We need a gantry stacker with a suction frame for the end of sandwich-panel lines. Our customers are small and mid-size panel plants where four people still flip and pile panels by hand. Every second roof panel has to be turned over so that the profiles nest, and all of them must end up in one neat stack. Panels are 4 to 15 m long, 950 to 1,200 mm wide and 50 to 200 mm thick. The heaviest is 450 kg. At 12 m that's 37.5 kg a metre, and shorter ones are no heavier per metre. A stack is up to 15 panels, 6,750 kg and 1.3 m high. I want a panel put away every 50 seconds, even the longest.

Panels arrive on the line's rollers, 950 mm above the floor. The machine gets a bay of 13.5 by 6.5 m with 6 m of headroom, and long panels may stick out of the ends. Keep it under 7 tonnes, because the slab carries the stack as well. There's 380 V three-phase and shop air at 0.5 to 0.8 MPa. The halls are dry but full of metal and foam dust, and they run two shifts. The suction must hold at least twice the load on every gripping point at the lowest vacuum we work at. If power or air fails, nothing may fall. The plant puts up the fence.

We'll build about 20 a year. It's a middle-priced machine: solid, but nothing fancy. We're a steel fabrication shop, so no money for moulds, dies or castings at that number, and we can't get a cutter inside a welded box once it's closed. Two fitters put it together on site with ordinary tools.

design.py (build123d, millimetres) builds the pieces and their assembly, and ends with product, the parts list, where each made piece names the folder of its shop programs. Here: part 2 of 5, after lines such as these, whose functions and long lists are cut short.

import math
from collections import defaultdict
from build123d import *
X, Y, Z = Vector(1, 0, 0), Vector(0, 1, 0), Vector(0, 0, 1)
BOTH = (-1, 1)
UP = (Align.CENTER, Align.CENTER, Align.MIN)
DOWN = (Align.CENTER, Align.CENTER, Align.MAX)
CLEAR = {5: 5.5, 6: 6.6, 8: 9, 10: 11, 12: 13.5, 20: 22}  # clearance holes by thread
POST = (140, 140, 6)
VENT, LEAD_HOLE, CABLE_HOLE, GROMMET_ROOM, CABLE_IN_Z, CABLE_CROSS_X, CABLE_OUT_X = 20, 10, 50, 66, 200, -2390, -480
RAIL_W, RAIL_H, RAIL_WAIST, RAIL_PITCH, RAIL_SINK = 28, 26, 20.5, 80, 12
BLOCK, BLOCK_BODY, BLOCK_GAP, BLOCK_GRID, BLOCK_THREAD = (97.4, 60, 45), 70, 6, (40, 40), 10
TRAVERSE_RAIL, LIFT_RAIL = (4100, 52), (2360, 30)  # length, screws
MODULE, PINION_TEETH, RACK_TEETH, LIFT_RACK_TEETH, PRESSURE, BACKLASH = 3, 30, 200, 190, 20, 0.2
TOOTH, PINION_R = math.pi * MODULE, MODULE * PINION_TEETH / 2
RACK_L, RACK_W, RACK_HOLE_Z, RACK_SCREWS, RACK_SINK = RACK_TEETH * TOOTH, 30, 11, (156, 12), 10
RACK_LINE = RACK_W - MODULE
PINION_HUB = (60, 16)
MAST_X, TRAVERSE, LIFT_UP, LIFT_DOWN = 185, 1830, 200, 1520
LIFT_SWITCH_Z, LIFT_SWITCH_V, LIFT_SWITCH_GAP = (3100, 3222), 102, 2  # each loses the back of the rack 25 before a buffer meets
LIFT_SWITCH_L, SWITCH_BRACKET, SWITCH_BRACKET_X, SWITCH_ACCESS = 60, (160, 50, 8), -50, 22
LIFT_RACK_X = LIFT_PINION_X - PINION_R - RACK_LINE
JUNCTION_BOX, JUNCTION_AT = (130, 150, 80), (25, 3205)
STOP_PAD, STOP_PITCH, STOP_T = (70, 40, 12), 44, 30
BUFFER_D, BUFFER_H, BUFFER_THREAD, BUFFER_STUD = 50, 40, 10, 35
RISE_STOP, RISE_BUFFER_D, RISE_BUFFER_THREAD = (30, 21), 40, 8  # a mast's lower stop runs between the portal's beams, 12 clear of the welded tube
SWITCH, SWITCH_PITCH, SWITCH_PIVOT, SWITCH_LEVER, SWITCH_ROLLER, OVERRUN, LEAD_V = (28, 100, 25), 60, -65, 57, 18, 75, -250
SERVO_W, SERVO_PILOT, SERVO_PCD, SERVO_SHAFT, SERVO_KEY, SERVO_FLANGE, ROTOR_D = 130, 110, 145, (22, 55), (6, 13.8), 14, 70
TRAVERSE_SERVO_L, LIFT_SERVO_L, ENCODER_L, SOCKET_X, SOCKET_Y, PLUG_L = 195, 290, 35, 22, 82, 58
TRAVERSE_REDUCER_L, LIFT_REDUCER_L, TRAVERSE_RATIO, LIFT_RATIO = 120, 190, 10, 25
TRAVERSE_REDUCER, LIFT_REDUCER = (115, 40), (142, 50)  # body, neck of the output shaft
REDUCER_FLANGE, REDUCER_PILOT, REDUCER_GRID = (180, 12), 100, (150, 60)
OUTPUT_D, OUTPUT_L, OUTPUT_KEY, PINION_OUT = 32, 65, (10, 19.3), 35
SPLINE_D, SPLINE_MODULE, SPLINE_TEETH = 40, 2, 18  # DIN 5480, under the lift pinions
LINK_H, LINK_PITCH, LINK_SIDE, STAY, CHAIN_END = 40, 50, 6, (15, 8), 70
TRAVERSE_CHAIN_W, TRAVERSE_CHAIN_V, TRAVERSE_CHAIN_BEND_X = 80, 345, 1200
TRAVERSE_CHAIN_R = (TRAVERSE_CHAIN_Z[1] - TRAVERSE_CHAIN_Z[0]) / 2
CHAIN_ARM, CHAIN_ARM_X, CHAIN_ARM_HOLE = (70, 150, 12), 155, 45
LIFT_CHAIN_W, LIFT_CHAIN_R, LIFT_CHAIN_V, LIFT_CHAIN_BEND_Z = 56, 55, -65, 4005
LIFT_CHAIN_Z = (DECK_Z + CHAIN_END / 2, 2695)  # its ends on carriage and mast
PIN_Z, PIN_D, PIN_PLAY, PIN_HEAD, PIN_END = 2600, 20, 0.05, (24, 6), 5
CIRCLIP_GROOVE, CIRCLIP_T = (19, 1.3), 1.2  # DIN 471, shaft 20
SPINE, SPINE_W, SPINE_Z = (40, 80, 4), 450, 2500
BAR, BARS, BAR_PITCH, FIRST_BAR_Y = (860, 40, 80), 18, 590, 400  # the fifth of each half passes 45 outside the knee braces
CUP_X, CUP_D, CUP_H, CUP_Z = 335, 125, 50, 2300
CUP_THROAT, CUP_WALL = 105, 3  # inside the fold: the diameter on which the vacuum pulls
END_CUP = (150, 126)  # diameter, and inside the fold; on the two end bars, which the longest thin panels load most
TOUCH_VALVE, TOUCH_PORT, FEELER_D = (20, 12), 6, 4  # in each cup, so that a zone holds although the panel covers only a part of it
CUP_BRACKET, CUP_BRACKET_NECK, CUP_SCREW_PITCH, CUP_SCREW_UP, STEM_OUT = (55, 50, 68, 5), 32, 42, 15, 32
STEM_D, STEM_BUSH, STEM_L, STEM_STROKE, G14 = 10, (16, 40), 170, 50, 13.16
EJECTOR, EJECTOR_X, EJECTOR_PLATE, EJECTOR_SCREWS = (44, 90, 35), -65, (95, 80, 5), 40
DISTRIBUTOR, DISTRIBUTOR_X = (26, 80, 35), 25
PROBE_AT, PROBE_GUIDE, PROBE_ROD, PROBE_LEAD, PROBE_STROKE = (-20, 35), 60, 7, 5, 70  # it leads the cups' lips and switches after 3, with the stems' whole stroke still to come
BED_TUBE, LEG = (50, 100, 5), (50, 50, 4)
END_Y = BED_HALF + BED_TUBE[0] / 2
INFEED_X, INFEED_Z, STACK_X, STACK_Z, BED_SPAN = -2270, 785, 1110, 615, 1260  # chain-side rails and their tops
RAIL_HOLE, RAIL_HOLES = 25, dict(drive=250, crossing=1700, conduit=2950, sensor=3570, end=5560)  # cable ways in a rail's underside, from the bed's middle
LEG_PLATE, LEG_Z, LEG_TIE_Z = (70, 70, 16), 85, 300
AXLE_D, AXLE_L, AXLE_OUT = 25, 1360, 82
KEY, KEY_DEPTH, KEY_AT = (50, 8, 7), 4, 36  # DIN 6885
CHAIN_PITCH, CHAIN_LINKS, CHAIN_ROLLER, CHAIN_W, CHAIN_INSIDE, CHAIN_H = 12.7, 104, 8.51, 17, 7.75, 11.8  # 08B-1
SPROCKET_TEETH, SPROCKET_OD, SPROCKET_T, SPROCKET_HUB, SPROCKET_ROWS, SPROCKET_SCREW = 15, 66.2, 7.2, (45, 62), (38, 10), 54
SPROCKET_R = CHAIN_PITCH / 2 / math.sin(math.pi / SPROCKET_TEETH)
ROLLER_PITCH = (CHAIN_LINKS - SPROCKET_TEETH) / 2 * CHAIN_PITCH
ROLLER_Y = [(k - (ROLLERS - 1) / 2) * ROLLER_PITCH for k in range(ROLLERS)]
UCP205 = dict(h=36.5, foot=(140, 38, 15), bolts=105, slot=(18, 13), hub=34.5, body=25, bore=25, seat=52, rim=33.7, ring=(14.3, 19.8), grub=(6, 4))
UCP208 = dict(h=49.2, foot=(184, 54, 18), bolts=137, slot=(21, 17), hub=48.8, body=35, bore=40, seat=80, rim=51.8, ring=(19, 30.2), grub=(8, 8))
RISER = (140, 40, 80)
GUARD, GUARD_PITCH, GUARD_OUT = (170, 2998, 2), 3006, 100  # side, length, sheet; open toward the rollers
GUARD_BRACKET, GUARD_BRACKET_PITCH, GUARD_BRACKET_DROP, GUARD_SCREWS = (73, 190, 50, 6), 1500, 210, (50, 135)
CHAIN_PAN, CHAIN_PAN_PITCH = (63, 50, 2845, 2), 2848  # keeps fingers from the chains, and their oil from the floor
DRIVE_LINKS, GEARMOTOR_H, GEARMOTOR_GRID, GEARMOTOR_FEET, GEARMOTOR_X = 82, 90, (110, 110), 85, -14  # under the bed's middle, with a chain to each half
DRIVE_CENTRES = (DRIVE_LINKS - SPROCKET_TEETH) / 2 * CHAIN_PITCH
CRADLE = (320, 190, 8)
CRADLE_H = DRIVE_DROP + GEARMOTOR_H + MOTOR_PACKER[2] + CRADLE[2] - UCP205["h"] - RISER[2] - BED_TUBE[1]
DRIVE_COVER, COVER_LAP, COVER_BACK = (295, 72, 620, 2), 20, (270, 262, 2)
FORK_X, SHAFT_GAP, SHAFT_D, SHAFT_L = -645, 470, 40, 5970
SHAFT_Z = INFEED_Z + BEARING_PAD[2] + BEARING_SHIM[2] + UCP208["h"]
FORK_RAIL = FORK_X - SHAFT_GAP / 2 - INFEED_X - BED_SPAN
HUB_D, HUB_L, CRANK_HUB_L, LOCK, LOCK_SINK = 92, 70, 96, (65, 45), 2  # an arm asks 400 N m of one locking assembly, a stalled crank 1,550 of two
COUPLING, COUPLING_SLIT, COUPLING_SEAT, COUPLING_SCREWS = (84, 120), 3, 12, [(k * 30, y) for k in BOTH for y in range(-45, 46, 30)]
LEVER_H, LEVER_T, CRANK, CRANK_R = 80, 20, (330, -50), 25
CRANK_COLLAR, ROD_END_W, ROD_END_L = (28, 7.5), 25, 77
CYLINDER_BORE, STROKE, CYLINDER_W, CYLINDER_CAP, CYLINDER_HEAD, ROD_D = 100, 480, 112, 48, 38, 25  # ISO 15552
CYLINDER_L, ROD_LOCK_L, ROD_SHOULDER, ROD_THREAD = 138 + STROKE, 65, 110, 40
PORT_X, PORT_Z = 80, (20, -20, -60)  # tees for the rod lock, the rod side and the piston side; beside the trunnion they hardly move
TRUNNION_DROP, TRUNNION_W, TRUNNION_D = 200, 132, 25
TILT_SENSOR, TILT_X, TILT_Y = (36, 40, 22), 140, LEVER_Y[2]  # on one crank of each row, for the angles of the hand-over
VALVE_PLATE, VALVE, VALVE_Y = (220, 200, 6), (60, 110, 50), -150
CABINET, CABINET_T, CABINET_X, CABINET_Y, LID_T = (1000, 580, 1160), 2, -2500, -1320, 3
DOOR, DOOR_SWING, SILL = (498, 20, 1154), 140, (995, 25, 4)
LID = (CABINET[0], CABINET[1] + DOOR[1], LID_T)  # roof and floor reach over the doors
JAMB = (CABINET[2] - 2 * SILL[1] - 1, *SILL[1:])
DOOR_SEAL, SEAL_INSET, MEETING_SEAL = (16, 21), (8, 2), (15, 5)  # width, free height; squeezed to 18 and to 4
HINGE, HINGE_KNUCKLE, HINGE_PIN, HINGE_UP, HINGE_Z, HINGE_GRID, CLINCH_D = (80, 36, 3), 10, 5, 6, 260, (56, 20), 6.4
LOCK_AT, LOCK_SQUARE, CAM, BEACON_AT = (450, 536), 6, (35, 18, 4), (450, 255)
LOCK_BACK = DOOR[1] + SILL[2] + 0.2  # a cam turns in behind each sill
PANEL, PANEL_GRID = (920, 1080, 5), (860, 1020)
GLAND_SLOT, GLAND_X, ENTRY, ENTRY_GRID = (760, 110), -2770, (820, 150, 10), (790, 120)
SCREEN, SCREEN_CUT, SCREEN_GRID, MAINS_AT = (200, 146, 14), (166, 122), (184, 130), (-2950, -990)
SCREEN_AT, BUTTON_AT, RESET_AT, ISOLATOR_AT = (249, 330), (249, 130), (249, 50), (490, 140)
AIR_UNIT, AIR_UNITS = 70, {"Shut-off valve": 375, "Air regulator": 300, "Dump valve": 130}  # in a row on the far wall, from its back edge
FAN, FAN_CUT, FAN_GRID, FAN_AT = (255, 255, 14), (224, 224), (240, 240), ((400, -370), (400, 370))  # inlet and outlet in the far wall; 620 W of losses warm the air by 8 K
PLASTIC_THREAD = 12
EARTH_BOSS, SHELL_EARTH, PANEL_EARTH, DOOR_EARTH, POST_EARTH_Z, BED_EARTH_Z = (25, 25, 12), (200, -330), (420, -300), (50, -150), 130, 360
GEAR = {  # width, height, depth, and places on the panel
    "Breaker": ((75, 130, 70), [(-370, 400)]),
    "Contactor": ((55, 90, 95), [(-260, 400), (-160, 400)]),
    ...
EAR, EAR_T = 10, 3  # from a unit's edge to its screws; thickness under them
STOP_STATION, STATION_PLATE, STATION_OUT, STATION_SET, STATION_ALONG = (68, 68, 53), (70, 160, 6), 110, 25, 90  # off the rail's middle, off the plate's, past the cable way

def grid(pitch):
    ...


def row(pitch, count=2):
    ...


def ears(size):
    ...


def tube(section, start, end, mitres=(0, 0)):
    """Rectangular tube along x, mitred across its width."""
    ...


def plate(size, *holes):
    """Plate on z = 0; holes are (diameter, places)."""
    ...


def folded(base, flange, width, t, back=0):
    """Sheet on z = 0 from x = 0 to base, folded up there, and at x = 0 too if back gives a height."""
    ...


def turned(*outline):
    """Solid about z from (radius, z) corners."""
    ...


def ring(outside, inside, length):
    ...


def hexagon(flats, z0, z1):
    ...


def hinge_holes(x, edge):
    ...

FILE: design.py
def make_cabinet_floor():
    middle = CABINET_X - LID[1] / 2
    with BuildPart() as floor:
        add(plate(LID, (22.5, [(CABINET_Y - MAINS_AT[1], MAINS_AT[0] - middle)])))
        with BuildSketch(), Locations((0, GLAND_X - middle)):
            RectangleRounded(*GLAND_SLOT, 10)
            with Locations(grid(ENTRY_GRID)):
                Circle(CLINCH_D / 2)
        extrude(amount=LID_T, mode=Mode.SUBTRACT)
    return floor.part


def make_door_sill():
    return plate(SILL)


def make_door_jamb():
    return plate(JAMB)


def make_earth_boss():
    return plate(EARTH_BOSS, (5, [(0, 0)]))  # M5; its face stays bare


def make_cabinet_skid():
    return tube(BED_TUBE, -CABINET[0] / 2, CABINET[0] / 2)


def door_leaf():
    with BuildPart() as door:
        add(folded(*DOOR, CABINET_T, back=DOOR[1]))
        with Locations([(LOCK_AT[0], k * LOCK_AT[1]) for k in BOTH]):
            Hole(22.5 / 2)
        with Locations(hinge_holes(0, DOOR[1])):
            Hole(CLINCH_D / 2, CABINET_T)
    return door.part


def make_plain_door():
    return door_leaf()


def make_control_door():
    with BuildPart() as door:
        add(door_leaf())
        with Locations(BUTTON_AT, RESET_AT):
            Hole(22.5 / 2)
        with Locations(SCREEN_AT):
            Box(*SCREEN_CUT, CABINET_T, align=UP, mode=Mode.SUBTRACT)
            with Locations(grid(SCREEN_GRID)):
                Hole(CLEAR[5] / 2)
    return door.part


def make_mounting_panel():
    screws = [(x + i, y + j) for size, spots in GEAR.values() for x, y in spots for i, j in ears(size)]
    return plate(PANEL, (CLEAR[10], grid(PANEL_GRID)), (5, [*screws, PANEL_EARTH]))


# ---- Bought: guides and drives


def rail_profile(length, play=0):
    w, waist, h = RAIL_W / 2 + play, RAIL_WAIST / 2 + play, RAIL_H
    half = [(w, 0), (w, 0.45 * h), (waist, 0.58 * h), (waist, 0.68 * h), (w, 0.8 * h), (w, h + play)]
    with BuildPart() as bar:
        with BuildSketch(Plane.YZ):
            Polygon(*half, *[(-x, y) for x, y in half[::-1]], align=None)
        extrude(amount=length / 2, both=True)
    return bar.part


def guide_rail(length, screws):
    with BuildPart() as rail:
        add(rail_profile(length))
        with Locations((0, 0, RAIL_H)), Locations(row(RAIL_PITCH, screws)):
            CounterBoreHole(CLEAR[8] / 2, 7, RAIL_SINK)
    return rail.part


def make_traverse_rail():
    return guide_rail(*TRAVERSE_RAIL)


def make_lift_rail():
    return guide_rail(*LIFT_RAIL)


def make_guide_block():
    length, wide, high = BLOCK
    with BuildPart() as block:
        with Locations((0, 0, BLOCK_GAP)):
            Box(BLOCK_BODY, wide, high - BLOCK_GAP, align=UP)
            Box(length, wide - 2, high - BLOCK_GAP - 2, align=UP)  # end caps and wipers
        add(rail_profile(length, 0.1), mode=Mode.SUBTRACT)
        with Locations((0, 0, high)), Locations(grid(BLOCK_GRID)):
            Hole(8 / 2, BLOCK_THREAD)
    return block.part


def rack_screws(lengths):
    return [(middle + x, 0) for middle, _ in row(RACK_L, lengths) for x, _ in row(*RACK_SCREWS)]


def gear_rack(lengths, count):
    slope, half = math.tan(math.radians(PRESSURE)), lengths * count * TOOTH / 2
    root, tip = TOOTH / 4 - 1.25 * MODULE * slope, TOOTH / 4 + MODULE * slope
    floor = RACK_LINE - 1.25 * MODULE
    teeth = [(k * TOOTH - half + x, z) for k in range(lengths * count) for x, z in ((root, floor), (tip, RACK_W), (TOOTH - tip, RACK_W), (TOOTH - root, floor))]
    with BuildPart() as rack:
        with BuildSketch(Plane.XZ):
            Polygon((-half, floor), (-half, 0), (half, 0), (half, floor), *teeth[::-1], align=None)
        extrude(amount=RACK_W / 2, both=True)
        with Locations([Pos(x, RACK_W / 2, RACK_HOLE_Z) * Rot(X=-90) for x, _ in rack_screws(lengths)]):
            CounterBoreHole(CLEAR[8] / 2, 7, RACK_SINK)
    return rack.part


def make_traverse_rack():
    return gear_rack(2, RACK_TEETH)


def make_lift_rack():
    return gear_rack(1, LIFT_RACK_TEETH)


def pinion_blank():
    base, root, tip = PINION_R * math.cos(math.radians(PRESSURE)), PINION_R - 1.25 * MODULE, PINION_R + MODULE

    def flank(r, side, turn):
        involute = [math.tan(a) - a for a in (math.radians(PRESSURE), math.acos(min(base / r, 1)))]
        half = (TOOTH / 2 - BACKLASH) / (2 * PINION_R) + involute[0] - involute[1]
        return (X * r).rotate(Axis.Z, turn + side * math.degrees(half))

    with BuildPart() as pinion:
        with BuildSketch():
            with BuildLine():
                for turn in range(0, 360, 360 // PINION_TEETH):
                    for side in BOTH:
                        Line(flank(root, side, turn), flank(base, side, turn))
                        ThreePointArc(*[flank(r, side, turn) for r in (base, PINION_R, tip)])
                    Line(flank(tip, -1, turn), flank(tip, 1, turn))
                    Line(flank(root, 1, turn), flank(root, -1, turn + 360 / PINION_TEETH))
            make_face()
        extrude(amount=RACK_W)
        Cylinder(PINION_HUB[0] / 2, PINION_HUB[1], align=DOWN)
        with Locations(Pos(Z=-PINION_HUB[1] / 2) * Rot(Y=-90)):
            Cylinder(8 / 2, PINION_HUB[0], align=UP, mode=Mode.SUBTRACT)
    return pinion.part


def make_pinion():
    with BuildPart() as pinion:
        add(pinion_blank())
        Hole(OUTPUT_D / 2)
        Box(OUTPUT_KEY[1], OUTPUT_KEY[0], 2 * RACK_W, align=(Align.MIN, Align.CENTER, Align.CENTER), mode=Mode.SUBTRACT)
    return pinion.part


def spline_section():  # with straight flanks
    with BuildSketch() as section:
        Circle(SPLINE_D / 2)
        with PolarLocations(SPLINE_D / 2, SPLINE_TEETH, 180 / SPLINE_TEETH):
            Rectangle(2 * SPLINE_MODULE, math.pi * SPLINE_MODULE / 2, mode=Mode.SUBTRACT)
    return section.sketch


def make_lift_pinion():
    bore = spline_section()
    with BuildPart() as pinion:
        add(pinion_blank())
        extrude(bore, amount=RACK_W, both=True, mode=Mode.SUBTRACT)
    return pinion.part


def servo_case(length):
    """Flange on z = 0; stator, brake and encoder lie behind it, under two angled sockets."""
    with BuildPart() as case:
        with BuildSketch():
            RectangleRounded(SERVO_W, SERVO_W, 10)
            with PolarLocations(SERVO_PCD / 2, 4, 45):
                Circle(CLEAR[8] / 2, mode=Mode.SUBTRACT)
        extrude(amount=-SERVO_FLANGE)
        with BuildSketch() as stator:
            Rectangle(SERVO_W, SERVO_W)
            chamfer(stator.vertices(), 40)
        extrude(amount=-length)
        Cylinder(45, length + ENCODER_L, align=DOWN)
        add(turned((0, 0), (SERVO_PILOT / 2, 0), (SERVO_PILOT / 2, 4), (SERVO_PILOT / 2 - 1, 5), (0, 5)))
        with Locations([(k * SOCKET_X, SOCKET_Y, -length) for k in BOTH]):
            Cylinder(13, 50, align=UP)
            Cylinder(23 / 2, 10, align=DOWN)
            with Locations((0, -12, 35)):
                Box(24, 16, 24)
        with Locations((0, 0, -24)):
            Cylinder(ROTOR_D / 2 + 0.5, length - 48, align=DOWN, mode=Mode.SUBTRACT)
        Hole(SERVO_SHAFT[0] / 2 + 0.05, length + 1)
    return case.part


def servo_rotor(length):
    r, out = SERVO_SHAFT[0] / 2, SERVO_SHAFT[1]
    with BuildPart() as rotor:
        add(turned((0, -length), (r, -length), (r, 24.1 - length), (ROTOR_D / 2, 24.1 - length), (ROTOR_D / 2, -24.1), (r, -24.1), (r, out - 1), (r - 1, out), (0, out)))
        with Locations((0, 0, out - 3)):
            Box(SERVO_KEY[1] - 0.3, SERVO_KEY[0], 36, align=(Align.MIN, Align.CENTER, Align.MAX))  # its key
    return rotor.part


def reducer_housing(length, body, neck):
    """Output flange on z = 0, motor flange at z = -length."""
    with BuildPart() as housing:
        with BuildSketch():
            Circle(REDUCER_FLANGE[0] / 2)
            Rectangle(REDUCER_FLANGE[0], body + 15, mode=Mode.INTERSECT)
            with Locations(grid(REDUCER_GRID)):
                Circle(CLEAR[8] / 2, mode=Mode.SUBTRACT)
        extrude(amount=-REDUCER_FLANGE[1])
        Cylinder(body / 2, length - 25, align=DOWN)
        add(turned((0, 0), (REDUCER_PILOT / 2 - 0.02, 0), (REDUCER_PILOT / 2 - 0.02, 11), (REDUCER_PILOT / 2 - 1, 12), (0, 12)))
        with BuildSketch(Plane.XY.offset(-length)):
            RectangleRounded(SERVO_W, SERVO_W, 10)
            with PolarLocations(SERVO_PCD / 2, 4, 45):
                Circle(8 / 2, mode=Mode.SUBTRACT)
        extrude(amount=25)
        add(turned((0, -length), (SERVO_PILOT / 2 + 0.02, -length), (SERVO_PILOT / 2 + 0.02, 6 - length), (15, 6 - length), (15, 14.9 - length), (25.05, 14.9 - length),
                   (25.05, -50.1), (45.05, -50.1), (45.05, -14.9), (neck / 2 + 0.05, -14.9), (neck / 2 + 0.05, 12), (0, 12)), mode=Mode.SUBTRACT)
    return housing.part


def reducer_input(length):
    r, depth = SERVO_SHAFT[0] / 2, SERVO_SHAFT[1] + 1
    with BuildPart() as sun:
        add(turned((r, 15 - length), (25, 15 - length), (25, -50.1), (0, -50.1), (0, depth - length), (r, depth - length)))
        with Locations((0, 0, -length)):
            Box(SERVO_KEY[1], SERVO_KEY[0], depth, align=(Align.MIN, Align.CENTER, Align.MIN), mode=Mode.SUBTRACT)
    return sun.part


def make_traverse_servo():
    return servo_case(TRAVERSE_SERVO_L)


def make_lift_servo():
    return servo_case(LIFT_SERVO_L)


def make_traverse_rotor():
    return servo_rotor(TRAVERSE_SERVO_L)


def make_lift_rotor():
    return servo_rotor(LIFT_SERVO_L)


def make_traverse_reducer():
    return reducer_housing(TRAVERSE_REDUCER_L, *TRAVERSE_REDUCER)


def make_lift_reducer():
    return reducer_housing(LIFT_REDUCER_L, *LIFT_REDUCER)


def make_traverse_input():
    return reducer_input(TRAVERSE_REDUCER_L)


def make_lift_input():
    return reducer_input(LIFT_REDUCER_L)


def make_reducer_output():
    r, neck, shoulder = OUTPUT_D / 2, TRAVERSE_REDUCER[1] / 2, PINION_OUT - PINION_HUB[1]
    with BuildPart() as output:
        add(turned((0, -50), (45, -50), (45, -15), (neck, -15), (neck, shoulder), (r, shoulder), (r, OUTPUT_L - 1), (r - 1, OUTPUT_L), (0, OUTPUT_L)))
        with Locations((0, 0, shoulder + 3)):
            Box(OUTPUT_KEY[1] - 0.3, OUTPUT_KEY[0], 40, align=(Align.MIN, Align.CENTER, Align.MIN))  # its key
    return output.part


def make_lift_output():
    neck, shoulder, spline = LIFT_REDUCER[1] / 2, PINION_OUT - PINION_HUB[1], spline_section()
    with BuildPart() as output:
        add(turned((0, -50), (45, -50), (45, -15), (neck, -15), (neck, shoulder), (0, shoulder)))
        extrude(spline, amount=OUTPUT_L)
    return output.part


def energy_chain(length, width, floor, hole, radius=0):
    """Links along x from an end bracket at the origin, whose floor lies on that side in y; with a radius they go on round a bend toward +y."""
    def along(s):
        return Pos(s) if s <= length else Pos(length, radius) * Rot(Z=math.degrees((s - length) / radius)) * Pos(Y=-radius)

    def band(high):
        with BuildSketch() as strip:
            if radius:
                with Locations((length, radius)):
                    Circle(radius + high / 2)
                    Circle(radius - high / 2, mode=Mode.SUBTRACT)
                split(bisect_by=Plane.YZ.offset(length))
            with Locations((length, 0)):
                Rectangle(length + CHAIN_END / 2, high, align=(Align.MAX, Align.CENTER))
        return strip.sketch

    gap, inside, links, room = LINK_PITCH - STAY[0], width - 2 * LINK_SIDE, band(LINK_H), band(LINK_H - 2 * STAY[1])
    with BuildPart() as chain:
        extrude(links, amount=width / 2, both=True)
        extrude(room, amount=inside / 2, both=True, mode=Mode.SUBTRACT)
        with Locations([along(s) for s in range(int(length + math.pi * radius - gap / 2), CHAIN_END, -LINK_PITCH)]):
            Box(gap, 1.5 * LINK_H, inside, mode=Mode.SUBTRACT)  # open between the cross stays
            Cylinder(LINK_H / 5, width, mode=Mode.SUBTRACT)  # pivots
        with Locations(along(length + math.pi * radius)):
            Box(gap, 1.5 * LINK_H, inside, mode=Mode.SUBTRACT)
        with Locations((0, -floor * LINK_H / 2)):
            Box(CHAIN_END, LINK_H, inside, mode=Mode.SUBTRACT)  # the bracket is open for the cables
        with Locations([Pos(x) * Rot(X=90) for x, _ in row(STOP_PITCH)]):
            Hole(hole / 2, LINK_H)
    return chain.part


def make_traverse_chain_run():
    return energy_chain(TRAVERSE_CHAIN_BEND_X, TRAVERSE_CHAIN_W, -1, 6)


def make_traverse_chain_loop():
    return energy_chain(TRAVERSE_CHAIN_BEND_X - MAST_X - CHAIN_ARM_X, TRAVERSE_CHAIN_W, -1, 6, TRAVERSE_CHAIN_R)


def make_lift_chain_loop():
    return energy_chain(LIFT_CHAIN_BEND_Z - LIFT_CHAIN_Z[0], LIFT_CHAIN_W, 1, CLEAR[10], LIFT_CHAIN_R)


def make_lift_chain_run():
    return energy_chain(LIFT_CHAIN_BEND_Z - LIFT_CHAIN_Z[1], LIFT_CHAIN_W, 1, CLEAR[10])


def make_grommet(hole=CABLE_HOLE, wall=POST[2]):
    r = hole / 2
    return turned((r - 2.5, 3), (r + 4, 3), (r + 5, 0), (r, 0), (r, -wall), (r + 1, -wall), (r - 1, -wall - 3), (r - 2.5, -wall - 3))


def make_lead_grommet():
    return make_grommet(LEAD_HOLE)


def make_rail_grommet():
    return make_grommet(RAIL_HOLE, BED_TUBE[2])


FITTING_L = 30


def make_conduit_fitting():
    with BuildPart() as fitting:
        Cylinder(RAIL_HOLE / 2, 8, align=DOWN)
        add(hexagon(34, 0, FITTING_L))
        Hole(20 / 2)
    return fitting.part


def make_motor_plug():
    return turned((11.5, 0), (14, 0), (14, 20), (12.5, 22), (12.5, PLUG_L - 10), (9, PLUG_L), (0, PLUG_L), (0, 11), (11.5, 11))


def make_buffer(d=BUFFER_D, stud=BUFFER_THREAD):
    r = d / 2
    return turned((0, -BUFFER_STUD), (stud / 2, -BUFFER_STUD), (stud / 2, 0), (r, 0), (r, BUFFER_H - 3), (r - 3, BUFFER_H), (0, BUFFER_H))


def make_rise_buffer():
    return make_buffer(RISE_BUFFER_D, RISE_BUFFER_THREAD)


def make_limit_switch():
    with BuildPart() as switch:
        add(plate(SWITCH, (CLEAR[5], [(0, k * SWITCH_PITCH / 2) for k in BOTH])))
        with Locations((0, SWITCH_PIVOT)):
            Box(SWITCH[0] + 6, 30, SWITCH[2] + 5, align=UP)
            Hole(4.05)
    return switch.part


def make_switch_lever():
    roller = Vector(-SWITCH_LEVER, SWITCH_LEVER)
    with BuildPart() as lever:
        Cylinder(4, SWITCH[2] + 6, align=UP)
        with BuildSketch(Plane.XY.offset(SWITCH[2] + 6)):
            SlotCenterPoint(roller / 2, roller, 12)
        extrude(amount=3)
        with Locations(roller + Z * (SWITCH[2] + 9)):
            Cylinder(SWITCH_ROLLER / 2, 10, align=UP)
    return lever.part

LIFT_SWITCH_REACH = LIFT_RACK_X - LIFT_SWITCH_GAP - SWITCH_BRACKET_X


def make_lift_switch():
    with BuildPart() as switch:
        with Locations((0, 0, -LIFT_SWITCH_REACH)):
            Cylinder(12 / 2, LIFT_SWITCH_L, align=UP)
        add(hexagon(17, 0, 4))  # the lock nut that keeps its gap
    return switch.part


# ---- Bought: vacuum


def make_stem_guide():
    """Threaded from end to end: two nuts set its height, so that all the cups hang level."""
    with BuildPart() as guide:
        Cylinder(STEM_BUSH[0] / 2, STEM_BUSH[1])
        Hole(STEM_D / 2 + 0.05)
    return guide.part


STEM_GUIDE_Z = SPINE_Z - 0.75 * BAR[2] - CUP_SCREW_UP + CUP_BRACKET[0] - CUP_BRACKET[3]
STEM_COLLAR, SPRING_D, SPRING_WIRE = 14, 13.4, 1.2
STEM_HEAD = STEM_GUIDE_Z + STEM_BUSH[1] / 2 - CUP_Z - CUP_H
SPRING_L = STEM_HEAD - STEM_BUSH[1] - STEM_COLLAR


def make_stem():
    """Hollow plunger: G1/4 for the cup below, a push-in socket above."""
    r = STEM_D / 2
    return turned((3, -10), (G14 / 2, -10), (G14 / 2, 0), (9, 0), (9, STEM_COLLAR), (r, STEM_COLLAR), (r, STEM_HEAD), (7, STEM_HEAD), (7, STEM_L), (3, STEM_L))


def make_stem_spring():
    return ring(SPRING_D, SPRING_D - 2 * SPRING_WIRE, SPRING_L)


def make_cup(d=CUP_D, inside=CUP_THROAT):
    """Its touch valve stays shut until a panel presses the sprung feeler in."""
    r, throat, roof = d / 2, inside / 2, CUP_H - 12
    with BuildPart() as cup:
        add(turned((r, 0), (r - 1, 4), (throat + CUP_WALL, 14), (r, 21), (r, 25), (r - 14, CUP_H - 5), (r - 19, CUP_H), (G14 / 2, CUP_H),
                   (G14 / 2, roof), (r - 15, roof), (r - 5, 23), (throat, 14), (r - 4, 0)))
        with Locations((0, 0, roof - TOUCH_VALVE[1] / 2)):
            Cylinder(TOUCH_VALVE[0] / 2, TOUCH_VALVE[1])
            Cylinder(TOUCH_PORT / 2, TOUCH_VALVE[0], rotation=(90, 0, 0), mode=Mode.SUBTRACT)
            Cylinder(G14 / 2, TOUCH_VALVE[1] / 2, align=UP, mode=Mode.SUBTRACT)
        Cylinder(FEELER_D / 2, roof - TOUCH_VALVE[1], align=UP)
    return cup.part


def make_end_cup():
    return make_cup(*END_CUP)


def make_slot_nut():
    with BuildPart() as nut:
        with BuildSketch(Plane.YZ):
            half = [(4.9, -6.4), (6.75, -4), (6.75, 0)]
            Polygon(*half, *[(-x, y) for x, y in half[::-1]], align=None)
        extrude(amount=11, both=True)
        Hole(8 / 2)
    return nut.part


EJECTOR_PORTS = [(-60, -15), (-60, 10)]  # tees for air and for signals


def make_ejector():
    wide, high, deep = EJECTOR
    with BuildPart() as ejector:
        add(plate(EJECTOR, (CLEAR[5], [(0, k * EJECTOR_SCREWS / 2) for k in BOTH])))
        fillet(ejector.edges().filter_by(Axis.Y).group_by(Axis.Z)[-1], 8)
        with Locations(Pos(0, high / 2, deep / 2) * Rot(X=-90)):
            Cylinder(9, 22, align=UP)  # vacuum port
        with Locations([(x, y, deep / 2) for x, y in EJECTOR_PORTS]):
            Cylinder(8, deep)
            Box(wide, 10, 10, align=(Align.MIN, Align.CENTER, Align.CENTER))
    return ejector.part


def make_distributor():
    with BuildPart() as block:
        with Locations((0, SPINE[0] / 2 - DISTRIBUTOR[1] / 2)):
            Box(*DISTRIBUTOR, align=UP)
        chamfer(block.edges().filter_by(Axis.Y).group_by(Axis.Z)[-1], 3)
        Hole(CLEAR[5] / 2)
    return block.part


def make_optical_sensor():
    with BuildPart() as sensor:
        add(plate((22, 30, 5), (CLEAR[8], [(0, 0)])))
        with Locations((0, -25)):
            Box(22, 26, 24, align=UP)
        with Locations(Pos(0, -38, 12) * Rot(X=90)):
            Cylinder(8, 2, align=UP)  # lens
    return sensor.part


def make_panel_probe():
    """Its ear lies on a rung, and its guide against the rung's side."""
    with BuildPart() as probe:
        add(plate((24, SPINE[0] + 20, EAR_T), (CLEAR[5], [(0, 0)])))
        with Locations((*PROBE_AT, EAR_T)):
            Box(24 - 2 * PROBE_AT[0], 2 * PROBE_AT[1] - SPINE[0], PROBE_GUIDE, align=DOWN)
            Hole(PROBE_ROD / 2 + 0.05)
    return probe.part


def make_probe_rod():
    r, head = PROBE_ROD / 2, SPINE_Z + SPINE[1] + EAR_T - CUP_Z + PROBE_LEAD
    shoulder = head - PROBE_GUIDE - PROBE_STROKE
    return turned((0, 0), (11, 0), (13, 2), (13, 35), (r + 1, 45), (r + 1, shoulder), (r, shoulder), (r, head), (7, head), (7, head + 4), (0, head + 4))


# ---- Bought: beds and forks


def pillow_housing(size):
    h, foot = size["h"], size["foot"]
    with BuildPart() as housing:
        with BuildSketch():
            RectangleRounded(*foot[:2], 0.3 * foot[1])
            with Locations(row(size["bolts"])):
                SlotOverall(*size["slot"], mode=Mode.SUBTRACT)
        extrude(amount=foot[2])
        with BuildSketch(Plane.XZ):
            Rectangle(2 * size["hub"], h, align=UP[1:])
            with Locations((0, h)):
                Circle(size["hub"])
        extrude(amount=size["body"] / 2, both=True)
        with Locations(Pos(Z=h) * Rot(Y=40)):
            add(hexagon(7, 0, size["hub"] + 7))  # grease nipple
        with Locations(Pos(Z=h) * Rot(X=90)):
            Hole(size["rim"] / 2 + 0.05)
            with Locations([(0, 0, k * size["body"] / 2) for k in BOTH]):
                Cylinder(size["seat"] / 2, 12, mode=Mode.SUBTRACT)  # down to the insert's seals
    return housing.part


def pillow_ring(size):
    with BuildPart() as inner:
        with Locations(Pos(0, size["ring"][0], size["h"]) * Rot(X=90)):
            add(ring(size["rim"], size["bore"], sum(size["ring"])))
        with Locations((0, size["grub"][1] - size["ring"][1], size["h"])):
            Cylinder(size["grub"][0] / 2, size["rim"], align=UP, mode=Mode.SUBTRACT)  # one grub screw of its two
    return inner.part


def make_roller_bearing():
    return pillow_housing(UCP205)


def make_roller_bearing_ring():
    return pillow_ring(UCP205)


def make_shaft_bearing():
    return pillow_housing(UCP208)


def make_shaft_bearing_ring():
    return pillow_ring(UCP208)


def make_sprocket():
    with BuildPart() as sprocket:
        Cylinder(SPROCKET_HUB[0] / 2, SPROCKET_HUB[1], align=UP)
        with BuildSketch(*[Plane.XY.offset(z - SPROCKET_T / 2) for z in SPROCKET_ROWS]):
            Circle(SPROCKET_OD / 2)
            with PolarLocations(SPROCKET_R + 1, SPROCKET_TEETH):
                Circle(CHAIN_ROLLER / 2 + 1, mode=Mode.SUBTRACT)
        extrude(amount=SPROCKET_T)
        Hole(AXLE_D / 2)
        Box(AXLE_D / 2 + 3.3, KEY[1], SPROCKET_HUB[1], align=(Align.MIN, Align.CENTER, Align.MIN), mode=Mode.SUBTRACT)
        with Locations(Pos(Z=SPROCKET_SCREW) * Rot(Y=-90)):
            Cylinder(8 / 2, SPROCKET_HUB[0], align=UP, mode=Mode.SUBTRACT)
    return sprocket.part


def make_key():
    with BuildPart() as key:
        with BuildSketch():
            SlotOverall(*KEY[:2])
        extrude(amount=KEY[2])
    return key.part


def make_roller_chain(centres=ROLLER_PITCH):
    with BuildPart() as chain:
        for d, wide, mode in ((2 * SPROCKET_R + CHAIN_H, CHAIN_W, Mode.ADD), (2 * SPROCKET_R - CHAIN_H, CHAIN_W, Mode.SUBTRACT), (SPROCKET_OD + 0.1, CHAIN_INSIDE, Mode.SUBTRACT)):
            with BuildSketch(), Locations((centres / 2, 0)):
                SlotCenterToCenter(centres, d)
            extrude(amount=wide / 2, both=True, mode=mode)
    return chain.part


def make_drive_chain():
    return make_roller_chain(DRIVE_CENTRES)


GEARMOTOR_GLAND = (300, -125, 0)


def make_gearmotor():
    """Shaft along -x from the face at x = 0."""
    with BuildPart() as motor:
        with Locations((GEARMOTOR_FEET, 0, -GEARMOTOR_H)):
            Box(2 * GEARMOTOR_FEET, 145, GEARMOTOR_H + 65, align=UP)
        fillet(motor.edges().filter_by(Axis.X).group_by(Axis.Z)[-1], 40)
        with BuildSketch(Plane.YZ.offset(2 * GEARMOTOR_FEET)):
            Circle(68)
            with PolarLocations(70, 16):
                Rectangle(16, 4)  # cooling ribs
        extrude(amount=170)
        with Locations(Pos(X=2 * GEARMOTOR_FEET + 170) * Rot(Y=90)):
            add(turned((0, 0), (79, 0), (79, 60), (65, 75), (0, 75)))  # fan cowl
        with Locations(Vector(GEARMOTOR_GLAND) - X * 30):
            Box(100, 60, 90, align=(Align.CENTER, Align.MIN, Align.CENTER))  # terminal box
        with Locations(Rot(Y=90)):
            add(turned((0, 0), (15.05, 0), (15.05, 29.9), (55, 29.9), (55, 55.1), (15.05, 55.1), (15.05, 91), (0, 91)), mode=Mode.SUBTRACT)
        with Locations((GEARMOTOR_FEET, 0, -GEARMOTOR_H)), Locations(grid(GEARMOTOR_GRID)):
            Hole(10 / 2, 25)
    return motor.part


def make_gearmotor_shaft():
    r, out = AXLE_D / 2, AXLE_OUT + GEARMOTOR_X
    with BuildPart() as shaft:
        with Locations(Rot(Y=90)):
            add(turned((0, -out), (r - 1, -out), (r, 1 - out), (r, -4), (15, -4), (15, 30), (54, 30), (54, 55), (15, 55), (15, 90), (0, 90)))
        with Locations((KEY_AT - out, 0, r - KEY_DEPTH)):
            add(make_key())
    return shaft.part


def make_levelling_foot():
    with BuildPart() as foot:
        add(turned((0, 0), (40, 0), (40, 6), (14, 22), (8, 22), (8, 130), (0, 130)))
        add(hexagon(22, 22, 32))
    return foot.part


def make_locking_assembly():
    with BuildPart() as lock:
        add(ring(LOCK[0], SHAFT_D, LOCK[1]))
        with PolarLocations((LOCK[0] + SHAFT_D) / 4, 6):
            add(hexagon(10, LOCK[1], LOCK[1] + 8))  # its clamping screws
    return lock.part


def coupling_shell(side):
    """The lower or upper half of a coupling round the y axis."""
    with BuildPart() as shell:
        with BuildSketch(Plane.XZ):
            Circle(COUPLING[0] / 2)
            Circle(SHAFT_D / 2, mode=Mode.SUBTRACT)
        extrude(amount=COUPLING[1] / 2, both=True)
        split(bisect_by=Plane(Z * side * COUPLING_SLIT / 2, z_dir=Z * side))
    return shell.part


def make_shaft_coupling():
    with BuildPart() as coupling:
        add(coupling_shell(-1))
        with Locations(COUPLING_SCREWS):
            Hole(10 / 2)
    return coupling.part


def make_coupling_cap():
    with BuildPart() as cap:
        add(coupling_shell(1))
        with Locations((0, 0, COUPLING_SEAT)), Locations(COUPLING_SCREWS):
            Hole(CLEAR[10] / 2)
            Cylinder(17 / 2, COUPLING[0], align=UP, mode=Mode.SUBTRACT)
    return cap.part


def make_cylinder():
    rear = CYLINDER_HEAD - CYLINDER_L
    with BuildPart() as barrel:
        with BuildSketch(Plane.XY.offset(rear), Plane.XY.offset(CYLINDER_HEAD - CYLINDER_CAP)):
            RectangleRounded(CYLINDER_W, CYLINDER_W, 10)
        extrude(amount=CYLINDER_CAP)
        with Locations((0, 0, rear)):
            Cylinder(CYLINDER_BORE / 2 + 4, CYLINDER_L, align=UP)
            Cylinder(CYLINDER_BORE / 2, CYLINDER_L + ROD_LOCK_L, align=UP)  # rod lock: a spring shuts it and air opens it
            with Locations(grid((89, 89))):
                Cylinder(5, CYLINDER_L + 8, align=UP)  # tie rods
        Box(CYLINDER_W + 12, TRUNNION_W, 36)
        with Locations(Rot(X=90), Rot(X=-90)):
            add(turned((0, 0), (TRUNNION_D / 2, 0), (TRUNNION_D / 2, TRUNNION_W / 2 + 24), (TRUNNION_D / 2 - 1, TRUNNION_W / 2 + 25), (0, TRUNNION_W / 2 + 25)))
        with Locations((PORT_X, 0, min(PORT_Z) - 15)):  # port block, with a throttle and a piloted check valve for each chamber
            Box(PORT_X - CYLINDER_BORE / 2 + 2, 24, 135, align=(Align.MAX, Align.CENTER, Align.MIN))
        with Locations([(PORT_X, 0, z) for z in PORT_Z]):
            Cylinder(10, 50, rotation=(90, 0, 0))
        with Locations(((PORT_X + CYLINDER_W / 2) / 2, 0, rear + CYLINDER_CAP / 2)):
            Box(PORT_X - CYLINDER_W / 2, 24, 24)
            Cylinder(7, min(PORT_Z) - rear, align=UP)  # steel pipe from the rear port
        with Locations((0, 0, rear + CYLINDER_CAP)):
            Cylinder(CYLINDER_BORE / 2, CYLINDER_L - 2 * CYLINDER_CAP, align=UP, mode=Mode.SUBTRACT)
            Cylinder(ROD_D / 2 + 0.05, CYLINDER_L + ROD_LOCK_L, align=UP, mode=Mode.SUBTRACT)
    return barrel.part


PISTON_REST = 2  # the arms lie on their rests before the piston bottoms


def make_piston_rod():
    low = CYLINDER_HEAD - CYLINDER_L + CYLINDER_CAP + PISTON_REST
    high, r = low + CYLINDER_L - 2 * CYLINDER_CAP - STROKE, CYLINDER_BORE / 2 - 0.1
    with BuildPart() as rod:
        add(turned((0, low), (r, low), (r, high), (ROD_D / 2, high), (ROD_D / 2, ROD_SHOULDER), (10, ROD_SHOULDER), (10, ROD_SHOULDER + ROD_THREAD), (0, ROD_SHOULDER + ROD_THREAD)))
        add(hexagon(30, TRUNNION_DROP - ROD_END_L - 10, TRUNNION_DROP - ROD_END_L))  # its lock nut
    return rod.part


def make_rod_end():
    with BuildPart() as eye:
        Cylinder(25, 18, rotation=(90, 0, 0))
        Cylinder(13, ROD_END_W, rotation=(90, 0, 0))
        add(turned((0, -20), (8, -20), (13.5, -35), (15, -ROD_END_L), (10, -ROD_END_L), (10, 33 - ROD_END_L), (0, 33 - ROD_END_L)))
        Cylinder(PIN_D / 2, ROD_END_W, rotation=(90, 0, 0), mode=Mode.SUBTRACT)
    return eye.part


# ---- Bought: controls


def eared_unit(size):
    """A cased unit on z = 0, with a screw ear above and below, and a sunk front."""
    wide, high, deep = size
    with BuildPart() as unit:
        add(plate((min(wide, 40), high + 4 * EAR, EAR_T), (CLEAR[5], ears(size))))
        Box(*size, align=UP)
        chamfer(unit.edges().group_by(Axis.Z)[-1], 3)
        with Locations((0, high / 4, deep)):
            Box(wide / 2, high / 5, 2, mode=Mode.SUBTRACT)
    return unit.part


def make_junction_box():
    return eared_unit(JUNCTION_BOX)


def make_tilt_sensor():
    return eared_unit(TILT_SENSOR)


def make_fork_valve():
    with BuildPart() as valve:
        add(eared_unit(VALVE))
        with Locations((0, 0, 2)):
            Box(3 * VALVE[0], 32, 30, align=UP)  # two coils
        with Locations((0, 0, VALVE[2])):
            Box(VALVE[0], 24, 24, align=UP)  # the rod locks' valve
    return valve.part


def panel_part(head, back):
    """A part with an M22 barrel for a 22.5 hole; head is its outline in front."""
    return turned((0, -back), (10, -back), (10, -16), (11, -16), (11, 0), *head)


def make_beacon():
    return panel_part([(34, 0), (34, 45), (31, 45), (30, 112), (24, 120), (0, 120)], 20)


def make_stop_button():
    return panel_part([(15, 0), (15, 18), (20, 18), (20, 28), (14, 33), (0, 33)], 45)


def make_reset_button():
    return panel_part([(15, 0), (15, 10), (11, 10), (11, 12), (0, 12)], 45)


def make_stop_station():
    return eared_unit(STOP_STATION)


def make_station_button():
    return turned((0, 0), (15, 0), (15, 20), (20, 20), (20, 33), (14, 39), (0, 39))


def make_isolator():
    with BuildPart() as isolator:
        add(panel_part([(16, 0), (16, 6), (0, 6)], 70))
        Box(16, 70, 24, align=UP)
    return isolator.part


def make_door_lock():
    with BuildPart() as housing:
        add(panel_part([(14, 0), (13, 5), (0, 5)], LOCK_BACK - 0.1))
        with Locations((0, 0, 5)):
            CounterBoreHole(6.05, 8.1, 5)
    return housing.part


def make_lock_spindle():
    end = -LOCK_BACK - CAM[2] + 0.5
    with BuildPart() as spindle:
        add(turned((0, -LOCK_BACK), (6, -LOCK_BACK), (6, 0), (8, 0), (8, 5), (0, 5)))
        Box(LOCK_SQUARE, LOCK_SQUARE, -end, align=DOWN)
        with Locations((0, 0, 5)):
            Box(12, 2, 6, mode=Mode.SUBTRACT)  # slot for the key
        with Locations((0, 0, end)):
            Hole(5 / 2, 10)
    return spindle.part


def make_lock_cam():
    reach, wide, thick = CAM
    with BuildPart() as cam:
        with BuildSketch(), Locations(((reach - wide / 2) / 2, 0)):
            SlotOverall(reach + wide / 2, wide)
        extrude(amount=thick)
        chamfer(cam.edges().group_by(Axis.Z)[0], 2)  # ramps that draw the door shut
        Box(LOCK_SQUARE + 0.1, LOCK_SQUARE + 0.1, thick, align=UP, mode=Mode.SUBTRACT)
    return cam.part


def make_door_seal():
    (wide, high), (side, end) = DOOR_SEAL, SEAL_INSET
    across, tall = DOOR[0] - side - 5, DOOR[2] - 2 * end
    with BuildPart() as seal:
        with BuildSketch(), Locations((side + across, 0)):
            Rectangle(across, tall, align=(Align.MAX, Align.CENTER))
            Rectangle(across - wide, tall - 2 * wide, align=(Align.MAX, Align.CENTER), mode=Mode.SUBTRACT)
        extrude(amount=high)
    return seal.part


def make_meeting_seal():
    return plate((DOOR[2], *MEETING_SEAL))


def make_cable_entry(holes):
    return plate(ENTRY, (CLEAR[5], grid(ENTRY_GRID)), *holes)


LUG_PALM, LUG_TUBE, LUG_REACH = (9.5, 5.3, 1.7), (5.5, 3.8, 8), 18.25


def make_earth_lug():
    with BuildPart() as lug:
        add(ring(*LUG_PALM))
        with Locations((LUG_PALM[1] / 2 + 1, 0)):
            Box(LUG_TUBE[2], LUG_TUBE[1], LUG_PALM[2], align=(Align.MIN, Align.CENTER, Align.MIN))
        with Locations(Pos(LUG_REACH, 0, LUG_TUBE[0] / 2 + 0.1) * Rot(Y=-90)):
            add(ring(*LUG_TUBE))
    return lug.part


def make_mains_gland():
    with BuildPart() as gland:
        add(panel_part([(14, 0), (14, 20), (10, 26), (0, 26)], 17))
        Hole(14 / 2)
    return gland.part


def make_mains_plug():
    return turned((0, 0), (14, 0), (17, 25), (30, 45), (30, 110), (36, 112), (36, 125), (31.5, 125), (31.5, 170), (29, 170), (29, 130), (0, 130))


def make_touch_screen():
    with BuildPart() as screen:
        Box(*SCREEN, align=UP)
        Box(SCREEN_CUT[0] - 2, SCREEN_CUT[1] - 2, 34, align=DOWN)
        with Locations(grid(SCREEN_GRID)):
            Hole(5 / 2, PLASTIC_THREAD)
    return screen.part


def make_outlet_filter():
    with BuildPart() as grille:
        Box(*FAN, align=UP)
        with Locations(row(14, 15)):
            Box(10, FAN_CUT[1] - 10, FAN[2], align=UP, mode=Mode.SUBTRACT)
        with Locations(grid(FAN_GRID)):
            Hole(5 / 2, PLASTIC_THREAD)
    return grille.part


FAN_DEPTH = 70


def make_filter_fan():
    r = FAN_CUT[0] / 2 - 4
    with BuildPart() as fan:
        add(make_outlet_filter())
        with BuildSketch():
            Rectangle(FAN_CUT[0] - 2, FAN_CUT[1] - 2)
            Circle(r, mode=Mode.SUBTRACT)
            Circle(40)
            with PolarLocations(r / 2 + 2, 7):
                Rectangle(r, 2)
        extrude(amount=-FAN_DEPTH)
    return fan.part


def hinge_leaf(side):
    """A leaf on that side in y of the pin, which lies along x; the fixed one has the pin and the outer knuckles."""
    length, wide, thick = HINGE
    with BuildPart() as leaf:
        with Locations((0, side * (wide / 4 + 1))):
            Box(length, wide / 2 - 2, thick, align=UP)
        with Locations(Pos(Z=HINGE_UP) * Rot(Y=90)):
            Cylinder(HINGE_KNUCKLE / 2, length)
            with Locations([(0, 0, k * length / 2) for k in ([0] if side > 0 else BOTH)]):
                Cylinder(HINGE_KNUCKLE / 2 + 0.2, length / 2 + 0.1, mode=Mode.SUBTRACT)
            Cylinder(HINGE_PIN / 2 + 0.05 * (side < 0), length, mode=Mode.ADD if side > 0 else Mode.SUBTRACT)
        if side < 0:
            with Locations(Pos(Z=HINGE_UP) * Rot(X=DOOR_SWING) * Pos(Y=HINGE_KNUCKLE / 2 + 0.5)):
                Box(length / 4, HINGE_PIN, HINGE_UP - thick, align=DOWN)  # the lug that ends the swing
        with Locations(grid(HINGE_GRID)):
            Hole(CLEAR[5] / 2)
    return leaf.part


def make_fixed_hinge_leaf():
    return hinge_leaf(1)


def make_moving_hinge_leaf():
    return hinge_leaf(-1)


def air_unit(length):
    """Body of a G1/2 service unit; the air passes along y."""
    with BuildPart() as unit:
        Box(AIR_UNIT, length, AIR_UNIT, align=UP)
        with Locations(row(STOP_PITCH)):
            Hole(6 / 2, 10)
    return unit.part


def make_shut_off_valve():
    with BuildPart() as valve:
        add(air_unit(70))
        with Locations((0, 0, AIR_UNIT)):
            Cylinder(22, 12, align=UP)
            Box(12, 60, 32, align=UP)
        with Locations(Pos(0, 20, AIR_UNIT + 22) * Rot(Y=90)):
            Hole(8 / 2)  # for a padlock
        with Locations(Pos(0, -35, AIR_UNIT / 2) * Rot(X=90)):
            add(ring(16, 12, 30))  # nipple for the shop's air
    return valve.part


def make_air_regulator():
    with BuildPart() as regulator:
        add(air_unit(80))
        with Locations(Pos(Z=38) * Rot(Y=90)):
            add(turned((0, -160), (12, -160), (27, -140), (27, 0), (22, 0), (22, 95), (0, 95)))  # bowl and knob
        with Locations((0, 0, AIR_UNIT)):
            Cylinder(24, 20, align=UP)  # gauge
        with Locations((0, 85, AIR_UNIT / 2)):
            Box(AIR_UNIT, 90, 40)  # branch block with two push-in outlets for the ejectors
    return regulator.part


def make_dump_valve():
    with BuildPart() as valve:
        add(air_unit(80))
        with Locations([(AIR_UNIT / 2, y, AIR_UNIT / 2) for y, _ in row(40)]):
            Box(50, 30, 30, align=(Align.MIN, Align.CENTER, Align.CENTER))  # coil and pressure switch
        with Locations((0, 0, AIR_UNIT)):
            Cylinder(14, 50, align=UP)  # silencer
    return valve.part


# ---- Bought: fasteners; all outside the cabinet are set with medium-strength thread locker

CAP_HEADS = {5: (8.5, 4), 6: (10, 5), 8: (13, 6), 10: (16, 8), 12: (18, 10)}  # ISO 4762: head, key
NUTS = {10: (16, 8.4), 16: (24, 14.8)}  # ISO 4032: flats, height
WASHER = (20, 10.5, 2)  # ISO 7089, M10
FLANGE_HEADS = {6: (14, 10, 6.6), 10: (22, 15, 9), 14: (30, 18, 12.5)}  # DIN 6921: flange, flats, height


def make_cap_screw(d, length):
    head, key = CAP_HEADS[d]
    with BuildPart() as screw:
        add(turned((0, -length), (d / 2, -length), (d / 2, 0), (head / 2, 0), (head / 2, d), (0, d)))
        add(hexagon(key, 0.45 * d, d), mode=Mode.SUBTRACT)
    return screw.part


def make_flange_bolt(d, length):
    flange, flats, high = FLANGE_HEADS[d]
    with BuildPart() as bolt:
        add(turned((0, -length), (d / 2, -length), (d / 2, 0), (flange / 2, 0), (flange / 2, 2), (0, 2)))
        add(hexagon(flats, 2, high))
    return bolt.part


def make_set_screw(d, length):
    with BuildPart() as screw:
        Cylinder(d / 2, length, align=DOWN)
        add(hexagon(d / 2, -d / 2, 0), mode=Mode.SUBTRACT)
    return screw.part


def make_nut(d, flats, high):
    with BuildPart() as nut:
        add(hexagon(flats, 0, high))
        Hole(d / 2)
    return nut.part


def make_washer():
    return ring(*WASHER)


def make_clinch_nut():
    return turned((2.5, -0.9), (CLINCH_D / 2, -0.9), (CLINCH_D / 2, 0), (4.35, 0), (4.35, 2), (2.5, 2))


def make_circlip():
    with BuildPart() as clip:
        add(ring(CIRCLIP_GROOVE[0] + 6, CIRCLIP_GROOVE[0], CIRCLIP_T))
        Box(PIN_D, 3, CIRCLIP_T, align=(Align.MIN, Align.CENTER, Align.MIN), mode=Mode.SUBTRACT)
    return clip.part


# ---- Layout: where each copy goes, what holds it, and in which order it is fitted

PLACES, BODIES = defaultdict(list), defaultdict(list, frame=[])
JOINS, JOINTS, STOPS, LOOPS, COUPLES, DRIVES, FOLLOWERS, SPRINGS, CABLES, ORDER, MOUNTED = ([] for _ in range(11))
EARTH_LUGS = {}
BLUE, BLACK, GREY, GREEN = "#1f5fd0 plastic", "black rubber", "dark grey plastic", "green plastic"


def at(origin, z=Z, x=None):
    return Plane(Vector(origin), x_dir=(Y if abs(z.X) > 0.9 else X) if x is None else x, z_dir=z).location


def lay(middle, x, y, thickness):
    """Place of a flat plate by its own two axes and its mid-plane."""
    return at(Vector(middle) - x.cross(y) * thickness / 2, x.cross(y), x)


def normal(place):
    return Plane(place).z_dir


def numbers(vector):
    return [round(v, 4) for v in Vector(vector)]


def put(piece, place, body="frame"):
    PLACES[piece].append(place)
    BODIES[body].append(f"{piece}-{len(PLACES[piece])}")
    return BODIES[body][-1]


def copies(piece, shape):
    return [place * shape for place in PLACES[piece]]


def join(copy, kind, *others):
    JOINS.extend([copy, other, kind] if kind == "snap" else [other, copy, kind] for other in others)
    return copy


def fit(names, way=None, travel=100):
    step = {"put": [names] if isinstance(names, str) else list(names)}
    return step if way is None else {**step, "from": numbers(way), "travel": travel}


def welded(piece, place, to, way=None, body="frame"):
    return fit(join(put(piece, place, body), "weld", *to), normal(place) if way is None else way)


def screws(piece, place, spots, rise=0, body="frame", travel=0):
    return fit([put(piece, place * Pos(x, y, rise), body) for x, y in spots], normal(place), travel or int(piece.rpartition("x")[2]) + 5)


def singly(step):
    return [{**step, "put": [copy]} for copy in step["put"]]


def group(name, *steps):
    name = f"{name} {sum(step.get('group', '').rpartition(' ')[0] == name for step in ORDER) + 1}"
    ORDER.append({"group": name, "steps": list(steps)})
    return "@" + name


def together(steps):
    """Steps from the same side, made into one."""
    merged = {}
    for step in steps:
        merged.setdefault(tuple(step["from"]), {**step, "put": []})["put"] += step["put"]
    return list(merged.values())


def joint(name, kind, on, point, axis, span=None, moves=None):
    JOINTS.append({"name": name, "type": kind, "on": on, "moves": moves or name, "at": numbers(point), "axis": numbers(axis), **({"range": span} if span else {})})
    return name


def earth_lug(name, place, body="frame"):
    EARTH_LUGS[name] = place
    return [fit(put("Earth lug", place, body), normal(place), 20), screws("Screw M5x8", place, [(0, 0)], LUG_PALM[2], body)]


def earthed(name, copy, place, body="frame"):
    """A welded boss with the lug of an earth wire, which leaves along its place's x."""
    return [welded("Earth boss", place, [copy], body=body), *earth_lug(name, place * Pos(Z=EARTH_BOSS[2]), body)]


def bed_frame(rails_x, top, leg_y, end, leg, tie):
    """Steps that weld a ladder on legs; its rails by (x, half), its ends, and its legs by (x, y)."""
    z = top - BED_TUBE[1] / 2
    rails = {(x, k > 0): put("Bed rail", at((x, 0, z), Z, k * Y)) for x in rails_x for k in BOTH}
    ends = [join(put(end, at((rails_x[0], k * END_Y, z))), "weld", *[rails[x, k > 0] for x in rails_x]) for k in BOTH]
    steps = [fit(ends[0]), fit([rails[x, False] for x in rails_x], Y), fit([join(rails[x, True], "weld", rails[x, False]) for x in rails_x], Y), fit(ends[1], Y)]
    steps += together(welded("Bed crossmember", at((rails_x[0], y, z)), [rails[x, y > 0] for x in rails_x[:2]]) for y in sorted(leg_y)[1:-1])
    legs = {(x, y): join(put(leg, at((x, y, LEG_Z), X, Z)), "weld", rails[x, y > 0]) for x in (rails_x[0], rails_x[-1]) for y in leg_y}
    steps.append(fit(legs.values(), -Z))
    steps += together(welded("Leg plate", at((x, y, LEG_Z), -Z), [copy]) for (x, y), copy in legs.items())
    steps += together(welded(tie, at((rails_x[0], y, LEG_TIE_Z)), [legs[rails_x[0], y], legs[rails_x[-1], y]], Y) for y in leg_y)
    steps += together(welded("Riser", at((x, y, top + RISER[2]), Z, Y), [rails[x, y > 0]]) for x in rails_x[:2] for y in ROLLER_Y)
    cradle = at((rails_x[0] + GEARMOTOR_X + GEARMOTOR_FEET, -CRADLE[0] / 2, top - BED_TUBE[1] - CRADLE_H), Z, Y)
    steps.append(welded("Motor cradle", cradle, [rails[rails_x[0], k > 0] for k in BOTH], -Z))
    return steps, rails, ends, legs


def guard_places(x, top, size):
    return [at((x - GUARD_OUT, y, top + RISER[2] + UCP205["h"] + size["up"] - GUARD[0]), X, Z) for y, _ in row(GUARD_PITCH, 4)]


def guard_mounts(x, top, size, rails):
    """Steps that weld on the guards' brackets, the pans that lie on them, and the sheets behind the drive chains."""
    face, places = x - BED_TUBE[0] / 2, guard_places(x, top, size)
    z, end = places[0].position.Z + GUARD[0] - GUARD_BRACKET_DROP, places[-1].position.Y + GUARD[1] / 2
    (brackets,) = together(welded("Guard bracket", at((face, place.position.Y + y, z), Z, -X), [rails[x, place.position.Y > 0]], -X) for place in places for y, _ in row(GUARD_BRACKET_PITCH))
    pan_y = sorted(s * (end - (k + 0.5) * CHAIN_PAN_PITCH) for s in BOTH for k in range(2))
    (pans,) = together(welded("Chain pan", at((face - 1, y, z + GUARD_BRACKET[3]), Z, -X), brackets["put"][2 * k:2 * k + 2]) for k, y in enumerate(pan_y))
    backs = together(welded("Cover back", at((face, k * ((DRIVE_COVER[2] - COVER_BACK[0]) / 2 + DRIVE_COVER[3]), top - COVER_LAP - COVER_BACK[1] / 2), -X), [rails[x, k > 0]]) for k in BOTH)
    return [brackets, {**pans, "travel": 200}, *backs]


# Stop stations on each bed's outermost rail: its x and top, the way they face, below or above it, and their cable ways
STATIONS = {"infeed": (INFEED_X, INFEED_Z, -X, -1, [k * RAIL_HOLES["end"] for k in BOTH]),
            "outfeed": (STACK_X + BED_SPAN, STACK_Z, X, 1, [-RAIL_HOLES["end"], -RAIL_HOLES["drive"], RAIL_HOLES["end"]])}


def station_places(bed):
    x, top, out, side, ways = STATIONS[bed]
    return [at(Vector(x, y + math.copysign(STATION_ALONG, y), top - BED_TUBE[1] / 2 + side * STATION_OUT) + out * (BED_TUBE[0] / 2 + STATION_PLATE[2]), out, side * Z.cross(out)) for y in ways]


def station_plates(bed, rails):
    return together(welded("Station plate", place * Pos(0, -STATION_SET, -STATION_PLATE[2]), [rails[STATIONS[bed][0], place.position.Y > 0]]) for place in station_places(bed))


def stop_stations():
    for place in station_places("infeed") + station_places("outfeed"):
        ORDER.extend([fit([put("Stop station", place), put("Station button", place * Pos(Z=STOP_STATION[2]))], normal(place)), screws("Screw M5x8", place, ears(STOP_STATION), EAR_T, travel=100)])


def stand(name, steps, legs, earth_leg, earth_way):
    feet = [put("Levelling foot", at((x, y, 0))) for x, y in legs]
    nuts = [put("Nut M16", at((x, y, LEG_Z - LEG_PLATE[2]), -Z)) for x, y in legs]
    MOUNTED.extend(feet)
    boss = at(Vector(*earth_leg, BED_EARTH_Z) + Y * LEG[0] / 2, Y, earth_way)
    ORDER.append(fit(group(name, *steps, *earthed(name, legs[earth_leg], boss), fit(nuts, -Z), fit(feet, -Z)), Z, 300))


def fork_station(fork, y, x=0, z=0):
    return Vector(FORK_X + fork["side"] * (SHAFT_GAP / 2 + x), y, SHAFT_Z + z)


def valve_place(fork):
    out = fork["side"] * X
    return at(fork_station(fork, VALVE_Y, FORK_RAIL, INFEED_Z - BED_TUBE[1] - VALVE_PLATE[1] / 2 - SHAFT_Z), out, Z.cross(out))


def tilt_place(fork):
    return at(fork_station(fork, TILT_Y + LEVER_T / 2, TILT_X), Y, Z)
